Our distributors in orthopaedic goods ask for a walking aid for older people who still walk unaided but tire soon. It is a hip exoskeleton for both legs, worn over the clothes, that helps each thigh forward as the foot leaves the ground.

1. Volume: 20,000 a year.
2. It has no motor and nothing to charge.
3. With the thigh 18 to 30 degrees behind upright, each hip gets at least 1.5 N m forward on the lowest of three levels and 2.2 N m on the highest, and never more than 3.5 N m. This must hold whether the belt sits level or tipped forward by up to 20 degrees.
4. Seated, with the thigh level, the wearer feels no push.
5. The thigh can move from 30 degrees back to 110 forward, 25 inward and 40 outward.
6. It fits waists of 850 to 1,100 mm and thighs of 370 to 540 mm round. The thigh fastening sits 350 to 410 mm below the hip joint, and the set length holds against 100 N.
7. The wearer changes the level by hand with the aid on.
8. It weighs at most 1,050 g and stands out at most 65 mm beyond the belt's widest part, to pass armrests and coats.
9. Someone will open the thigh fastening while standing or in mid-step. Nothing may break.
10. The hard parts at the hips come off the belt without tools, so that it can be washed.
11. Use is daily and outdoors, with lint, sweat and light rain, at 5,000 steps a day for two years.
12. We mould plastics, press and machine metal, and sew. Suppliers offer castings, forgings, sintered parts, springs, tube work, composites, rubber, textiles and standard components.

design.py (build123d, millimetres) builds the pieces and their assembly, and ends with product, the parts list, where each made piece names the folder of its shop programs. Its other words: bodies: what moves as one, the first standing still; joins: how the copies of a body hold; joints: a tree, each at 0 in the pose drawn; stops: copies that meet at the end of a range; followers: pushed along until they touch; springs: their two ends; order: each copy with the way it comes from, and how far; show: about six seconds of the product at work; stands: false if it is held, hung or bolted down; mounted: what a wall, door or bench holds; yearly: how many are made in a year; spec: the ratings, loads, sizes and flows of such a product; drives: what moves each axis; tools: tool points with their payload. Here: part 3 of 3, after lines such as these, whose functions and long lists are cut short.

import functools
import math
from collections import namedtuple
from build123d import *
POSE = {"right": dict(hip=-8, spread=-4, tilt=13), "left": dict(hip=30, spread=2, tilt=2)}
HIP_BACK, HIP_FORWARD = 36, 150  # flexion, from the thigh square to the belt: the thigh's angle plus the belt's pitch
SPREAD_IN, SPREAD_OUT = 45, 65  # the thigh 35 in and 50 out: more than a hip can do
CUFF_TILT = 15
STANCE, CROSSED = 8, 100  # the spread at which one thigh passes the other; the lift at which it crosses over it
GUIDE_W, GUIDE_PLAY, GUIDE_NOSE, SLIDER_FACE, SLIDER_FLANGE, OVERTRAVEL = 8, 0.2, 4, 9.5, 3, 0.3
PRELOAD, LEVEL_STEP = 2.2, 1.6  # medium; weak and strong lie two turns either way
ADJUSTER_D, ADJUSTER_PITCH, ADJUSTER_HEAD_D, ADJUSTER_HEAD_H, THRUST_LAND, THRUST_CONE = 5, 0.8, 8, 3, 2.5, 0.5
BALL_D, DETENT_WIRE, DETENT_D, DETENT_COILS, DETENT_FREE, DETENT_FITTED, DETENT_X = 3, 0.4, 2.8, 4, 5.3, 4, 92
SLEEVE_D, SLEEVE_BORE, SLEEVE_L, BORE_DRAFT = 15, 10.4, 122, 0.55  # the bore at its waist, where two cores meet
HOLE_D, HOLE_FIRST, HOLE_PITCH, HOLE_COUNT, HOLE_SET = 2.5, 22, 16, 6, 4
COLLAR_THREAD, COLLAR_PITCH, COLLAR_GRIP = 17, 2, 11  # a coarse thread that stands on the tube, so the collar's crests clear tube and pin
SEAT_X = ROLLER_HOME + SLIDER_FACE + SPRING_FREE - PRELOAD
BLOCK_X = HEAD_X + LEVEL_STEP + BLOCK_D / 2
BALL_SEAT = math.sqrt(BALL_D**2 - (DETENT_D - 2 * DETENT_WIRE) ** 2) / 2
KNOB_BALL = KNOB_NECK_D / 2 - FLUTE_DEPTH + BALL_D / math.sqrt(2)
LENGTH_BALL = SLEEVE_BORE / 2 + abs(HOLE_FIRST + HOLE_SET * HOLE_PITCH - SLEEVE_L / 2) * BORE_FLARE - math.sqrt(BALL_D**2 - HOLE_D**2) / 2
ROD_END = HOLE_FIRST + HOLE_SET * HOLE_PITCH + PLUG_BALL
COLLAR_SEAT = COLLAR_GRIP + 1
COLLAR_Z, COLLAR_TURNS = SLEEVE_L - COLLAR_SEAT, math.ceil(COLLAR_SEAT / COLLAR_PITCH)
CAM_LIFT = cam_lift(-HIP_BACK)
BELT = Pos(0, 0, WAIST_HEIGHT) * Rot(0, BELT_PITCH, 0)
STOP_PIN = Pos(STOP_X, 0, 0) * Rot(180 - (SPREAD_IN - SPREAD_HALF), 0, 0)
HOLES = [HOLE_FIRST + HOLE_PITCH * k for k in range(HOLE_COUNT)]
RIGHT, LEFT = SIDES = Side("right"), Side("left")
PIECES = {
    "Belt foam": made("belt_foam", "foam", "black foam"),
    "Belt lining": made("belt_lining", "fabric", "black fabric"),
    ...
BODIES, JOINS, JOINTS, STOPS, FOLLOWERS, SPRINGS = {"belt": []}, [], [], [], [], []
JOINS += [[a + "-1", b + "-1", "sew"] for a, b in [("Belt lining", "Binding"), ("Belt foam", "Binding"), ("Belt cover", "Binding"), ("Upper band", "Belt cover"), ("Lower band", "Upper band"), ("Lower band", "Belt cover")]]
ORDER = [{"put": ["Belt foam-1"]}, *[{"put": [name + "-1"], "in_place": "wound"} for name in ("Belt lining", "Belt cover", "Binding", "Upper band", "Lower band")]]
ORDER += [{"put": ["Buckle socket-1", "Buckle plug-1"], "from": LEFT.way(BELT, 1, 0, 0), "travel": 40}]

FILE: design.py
def add_side(s, n):
    hand, side, pose = s.name.title(), s.name, s.pose
    one = lambda name: f"{name}-{n}"
    own = lambda name: f"{hand} {name}-1"
    some = lambda name, count: [f"{name}-{count * (n - 1) + k + 1}" for k in range(count)]
    inner_rings, outer_rings, buffers, spacers = some("Bearing inner ring", 2), some("Bearing outer ring", 2), [one("Rear buffer"), one("Buffer")], some("Spacer", 3)
    knob_spring, length_spring = f"Detent spring-{n}", f"Detent spring-{n + 2}"
    for body, copies in {
        "arm": [one("Shaft"), own("cam"), one("Output arm"), own("shield"), own("knuckle"), *inner_rings, *some("Knuckle screw", 2)],
        "slider": [one("Slider"), one("Roller pin")],
        "roller": [one("Roller"), one("Needle bearing")],
        "knob": [one("Adjuster"), one("Knob"), one("Spring seat")],  # the seat only slides; the screw's head turns in it
        "knob ball": [one("Knob ball")],
        "rod": [own("rod"), one("Stop pin"), one("Rod plug"), one("Plug pin"), length_spring],
        "length ball": [one("Length ball")],
        "sleeve": [one("Sleeve"), one("Collet")],
        "collar": [one("Collar")],
        "cuff": [one("Cuff plate"), one("Cuff pin"), one("Cuff pad"), one("Thigh strap"), *some("Hook tab", 2), *some("Strap stop", 2), one("Rear pad")],
    }.items():
        BODIES[f"{side} {body}"] = copies
    JOINS.extend([
        [one("Seam tape"), "Belt cover-1", "sew"], [one("Waist webbing"), "Upper band-1", "sew"],
        [one("Waist webbing"), "Buckle socket-1" if s is RIGHT else "Buckle plug-1", "tie"],  # laced through the ladder lock, where it can be let out
        [one("Keeper"), one("Waist webbing"), "press"],  # pushed over the roll by hand
        [own("bracket"), "Upper band-1", "snap"],
        *[[spacer, one("Inner plate"), "press"] for spacer in spacers], *[[b, spacer, "press"] for b, spacer in zip(buffers, spacers)],
        [outer_rings[0], one("Inner plate"), "press"], [outer_rings[1], one("Outer plate"), "press"], *[[ring, one("Shaft"), "press"] for ring in inner_rings],
        [one("Needle bearing"), one("Roller"), "press"], [own("cam"), one("Shaft"), "press"], [own("shield"), one("Output arm"), "stake"],
        [one("Roller pin"), one("Slider"), "press"], [one("Adjuster"), one("Knob"), "press"], [one("Stop pin"), own("rod"), "press"], [one("Plug pin"), own("rod"), "press"],
        [one("Cuff pin"), one("Cuff plate"), "press"], [one("Cuff pad"), one("Cuff plate"), "glue"], [one("Rear pad"), one("Thigh strap"), "sew"],
        [one("Thigh strap"), one("Cuff plate"), "tie"],  # each end folds back round the bar of its slot
        *[[piece, one("Thigh strap"), "sew"] for piece in some("Hook tab", 2) + some("Strap stop", 2)],
    ])

    def joint(name, kind, on, moves, place, axis, span, **words):
        JOINTS.append({"name": f"{side} {name}", "type": kind, "on": on if on == "belt" else f"{side} {on}", "moves": f"{side} {moves}", "at": s.at(place, 0, 0, 0), "axis": axis, "range": span, **words})
        return span

    def stops(name, span, *pairs):
        STOPS.extend({"joint": f"{side} {name}", "at": end, "between": pair} for end, pair in zip(span, pairs))

    turns = 360 * LEVEL_STEP / ADJUSTER_PITCH
    hip = joint("hip", "hinge", "belt", "arm", s.hip, s.about(s.hip, 0, 0, -1), [-HIP_BACK - s.flexion, HIP_FORWARD - s.flexion], holds_by="load", after={f"{side} spread": STANCE - pose["spread"]})
    spread = joint("spread", "hinge", "arm", "rod", s.knuckle, s.about(s.knuckle, -1, 0, 0), [-SPREAD_IN - pose["spread"], SPREAD_OUT - pose["spread"]], holds_by="load",
                   after={f"{side} hip": CROSSED - pose["hip"]})
    length = joint("length", "slide", "rod", "sleeve", s.sleeve * Pos(0, 0, ROD_END), s.way(s.sleeve, 0, 0, -1), [HOLES[0] - HOLES[HOLE_SET], HOLES[-1] - HOLES[HOLE_SET]],
                   holds_by=[one("Collet"), own("rod")], after={f"{side} collar": 360})
    tilt = joint("cuff tilt", "hinge", "sleeve", "cuff", s.cuff, s.about(s.cuff, 0, -1, 0), [-CUFF_TILT - pose["tilt"], CUFF_TILT - pose["tilt"]], holds_by="load")
    joint("collar", "screw", "sleeve", "collar", s.sleeve * Pos(0, 0, SLEEVE_L), s.way(s.sleeve, 0, 0, 1), [0, 360 * COLLAR_TURNS], pitch=COLLAR_PITCH, comes_out=True)
    knob = joint("knob", "screw", "belt", "knob", s.line * Pos(BLOCK_X, 0, 0), s.way(s.line, -1, 0, 0), [-turns, turns], pitch=ADJUSTER_PITCH, holds_by=[one("Knob ball"), one("Knob")])
    joint("slider", "slide", "belt", "slider", s.slider, s.way(s.line, 1, 0, 0), [-s.lift, CAM_LIFT - s.lift])
    JOINTS.append({"name": f"{side} roller", "type": "hinge", "on": f"{side} slider", "moves": f"{side} roller", "at": s.at(s.slider, 0, 0, 0), "axis": s.about(s.pod, 0, 0, 1)})
    joint("knob ball", "slide", "belt", "knob ball", s.line * Pos(DETENT_X, 0, -KNOB_BALL), s.way(s.pod, 0, 0, 1), [-0.8, 0])
    joint("length ball", "slide", "rod", "length ball", s.sleeve * Pos(LENGTH_BALL, 0, HOLES[HOLE_SET]), s.way(s.sleeve, 1, 0, 0), [-1, 0.2])
    stops("hip", hip, *[[one("Output arm"), b] for b in buffers])
    stops("spread", spread, *[[one("Stop pin"), own("knuckle")]] * 2)
    stops("length", length, *[[one("Plug pin"), one("Sleeve")]] * 2)
    stops("cuff tilt", tilt, *[[one("Cuff plate"), one("Sleeve")]] * 2)
    stops("knob", knob, [one("Adjuster"), one("End block")], [one("Knob"), one("End block")])
    stops("collar", [0], [one("Collar"), one("Collet")])
    FOLLOWERS.extend([{"joint": f"{side} slider", "between": [one("Roller"), own("cam")], "toward": -1},
                      {"joint": f"{side} knob ball", "between": [one("Knob ball"), one("Knob")], "toward": 1},
                      {"joint": f"{side} length ball", "between": [one("Length ball"), one("Sleeve")], "toward": 1}])
    SPRINGS.extend([
        {"copy": own("spring"), "from": [f"{side} slider", s.at(s.slider, SLIDER_FACE, 0, 0)], "to": [f"{side} knob", s.at(s.line, SEAT_X, 0, 0)]},
        {"copy": knob_spring, "from": [f"{side} knob ball", s.at(s.line, DETENT_X, 0, -KNOB_BALL - BALL_SEAT)], "to": ["belt", s.at(s.line, DETENT_X, 0, -KNOB_BALL - BALL_SEAT - DETENT_FITTED)]},
        {"copy": length_spring, "from": [f"{side} length ball", s.at(s.sleeve, LENGTH_BALL - BALL_SEAT, 0, HOLES[HOLE_SET])],
         "to": [f"{side} rod", s.at(s.sleeve, LENGTH_BALL - BALL_SEAT - DETENT_FITTED, 0, HOLES[HOLE_SET])]},
    ])

    def put(copies, place=None, way=(0, 0, 1), travel=40):
        copies = [copies] if isinstance(copies, str) else copies
        return {"put": copies, "from": s.way(place, *way), "travel": travel} if place else {"put": copies}

    def group(name, steps, *how):
        return [{"group": f"{side} {name}", "steps": steps}, put(f"@{side} {name}", *how)]

    inboard, ahead, behind = (0, 0, -1), (-1, 0, 0), (1, 0, 0)
    cartridge = [
        put(one("Inner plate")), put(spacers, s.pod, inboard), put([outer_rings[0], inner_rings[0]], s.pod), put(buffers, s.pod),
        *group("rotor", [put(one("Shaft")), put(one("Output arm"), s.pod), put(own("shield"), s.pod), put(own("cam"), s.pod)], s.pod),
        # With the cam on its dwell and the knob at weak the spring is squeezed by 0.6 only, 20 N: the stack is laid in as one, and the knob loads it once the lid is on.
        *group("stack", [
            put(one("Slider")), *group("follower", [put(one("Roller")), put(one("Needle bearing"), s.pod)], s.line, ahead), put(one("Roller pin"), s.pod), put(own("spring"), s.line, behind),
            put(one("Spring seat"), s.line, behind), *group("tensioner", [put(one("End block")), put(one("Adjuster"), s.line, ahead), put(one("Knob"), s.line, behind)], s.line, behind)], s.pod),
        *group("lid", [put(one("Outer plate")), put([outer_rings[1], inner_rings[1]], s.pod, inboard)], s.pod), put(some("Plate screw", 3), s.pod),
    ]
    rod_end = (0, 0, -1)
    leg = [
        put(own("rod")), put(one("Collar"), s.sleeve, rod_end, 60), put(one("Collet"), s.sleeve, rod_end, 60), put(one("Rod plug"), s.sleeve, rod_end),
        put(length_spring, s.sleeve, (1, 0, 0)), put(one("Length ball"), s.sleeve, (1, 0, 0)),
        put(one("Sleeve"), s.sleeve, rod_end, 70) | {"aside": {one("Length ball"): s.way(s.sleeve, -1, 0, 0), one("Collar"): s.way(s.sleeve, 0, 0, COLLAR_SEAT + 1)}}, put(one("Plug pin"), s.sleeve, (-1, 0, 0)),
        put(one("Cuff plate"), s.cuff, (-1, 0, 0)), put(one("Cuff pin"), s.cuff, (0, 1, 0), 50), put(one("Cuff pad"), s.cuff, (-1, 0, 0)),
        {"put": [one("Thigh strap")], "in_place": "threaded"}, put(one("Rear pad"), s.cuff, (1, 0, 0)), *[{"put": [piece], "in_place": "threaded"} for piece in some("Hook tab", 2) + some("Strap stop", 2)],
        put(own("knuckle"), s.knuckle, (1, 0, 0)), put(one("Stop pin"), s.rod * STOP_PIN),
    ]
    unit = [
        put(own("pod base")), put(knob_spring, s.pod), put(one("Knob ball"), s.pod), *group("cartridge", cartridge, s.pod), put(own("pod cover"), s.pod), put(some("Cover screw", 4), s.pod, inboard),
        *group("leg", leg, s.knuckle), put(some("Knuckle screw", 2), s.knuckle, inboard), put(own("bracket"), s.pod, inboard), put(some("Mount screw", 3), s.pod, inboard),
    ]
    ORDER.extend([{"put": [one("Seam tape")], "in_place": "wound"}, {"put": [one("Waist webbing")], "in_place": "threaded"},
                  {"put": [one("Keeper")], "along": one("Waist webbing")}, *group("unit", unit, BELT, (0, 0, 1), 70)])


for number, each in enumerate(SIDES, 1):
    add_side(each, number)


def both(seconds, **joints):
    return {"move": {f"{side} {name}": value for side in POSE for name, value in joints.items()}, "seconds": seconds}


def stride(right, left, seconds, spread=6):
    move = {}
    for side, hip in (("right", right), ("left", left)):
        move |= {f"{side} hip": hip - POSE[side]["hip"], f"{side} spread": spread + max(hip, 0) / 6 - POSE[side]["spread"], f"{side} cuff tilt": 8 - hip / 6 - POSE[side]["tilt"]}
    return {"move": move, "seconds": seconds}


product = {
    "name": "Hip walking aid",
    "yearly": 20000,
    "pieces": PIECES,
    "bodies": BODIES,
    "joins": JOINS,
    "joints": JOINTS,
    "stops": STOPS,
    "followers": FOLLOWERS,
    "springs": SPRINGS,
    "order": ORDER,
    # No motor, supply or cable: the springs store the trailing leg's work and give it back in the swing.
    "show": [both(0.3, collar=360), both(0.5, length=-2 * HOLE_PITCH), both(0.3, collar=0), stride(-18, 30, 0.5), stride(30, -18, 0.7), stride(-18, 30, 0.7),
             both(0.6, knob=360 * LEVEL_STEP / ADJUSTER_PITCH), stride(65, -20, 0.8), stride(-20, 75, 0.9), stride(5, 5, 0.8, spread=35), stride(-8, 30, 0.7)],
    "drives": [],
    "tools": [{"on": f"Cuff plate-{n}", "at": s.at(s.cuff, 0, 0, 0), "payload_kg": 0} for n, s in enumerate(SIDES, 1)],  # it carries no weight
    "stands": False,
    "mounted": ["Belt lining-1"],  # worn round the hips
    "spec": {
        "grams": 920,
        "work": [{"drive": f"{s.name} hip", "by": "foot", "out": f"{s.name} slider", "travel": round(CAM_LIFT, 1)} for s in SIDES],
        # The spring has 33 N/mm. Weak, medium and strong give at the hip, in N m, with the belt level and with it pitched 24:
        # thigh 30 back 1.9, 2.2, 2.5 and 2.0, 2.4, 2.8; 18 back 2.0, 2.3, 2.7 and 1.8, 2.3, 2.7 (7 N on the thigh);
        # upright 1.9, 2.3, 2.8 and 0.9, 1.3, 1.7; raised 30 0.7, 1.1, 1.5 and 0.1, 0.2, 0.3; nothing when seated.
        # The opened strap keeps the cuff. One that came free standing would get 1.5 J at most; its weight and the braking ramp would stop it short of the buffer, with 8 N at the cuff.
        # Free at toe-off on strong it would get 2.4 J and reach the buffer, with 5.2 N m and 13 N.
        # No leg reaches the stops of the spread; off the body they bear 10 N at the cuff.
        "loads": [load for n, s in enumerate(SIDES, 1) for load in (
            {"joint": f"{s.name} hip", "newton_metres": 5.5}, {"joint": f"{s.name} spread", "newton_metres": 3}, {"joint": f"{s.name} length", "newtons": 100},
            {"on": f"Cuff plate-{n}", "newtons": 7, "way": s.way(s.cuff, -1, 0, 0), "at": s.at(s.cuff, 0, 0, 0)},
            {"on": f"Cuff plate-{n}", "newtons": 13, "way": s.way(s.cuff, 1, 0, 0), "at": s.at(s.cuff, 0, 0, 0)})],
    },
}
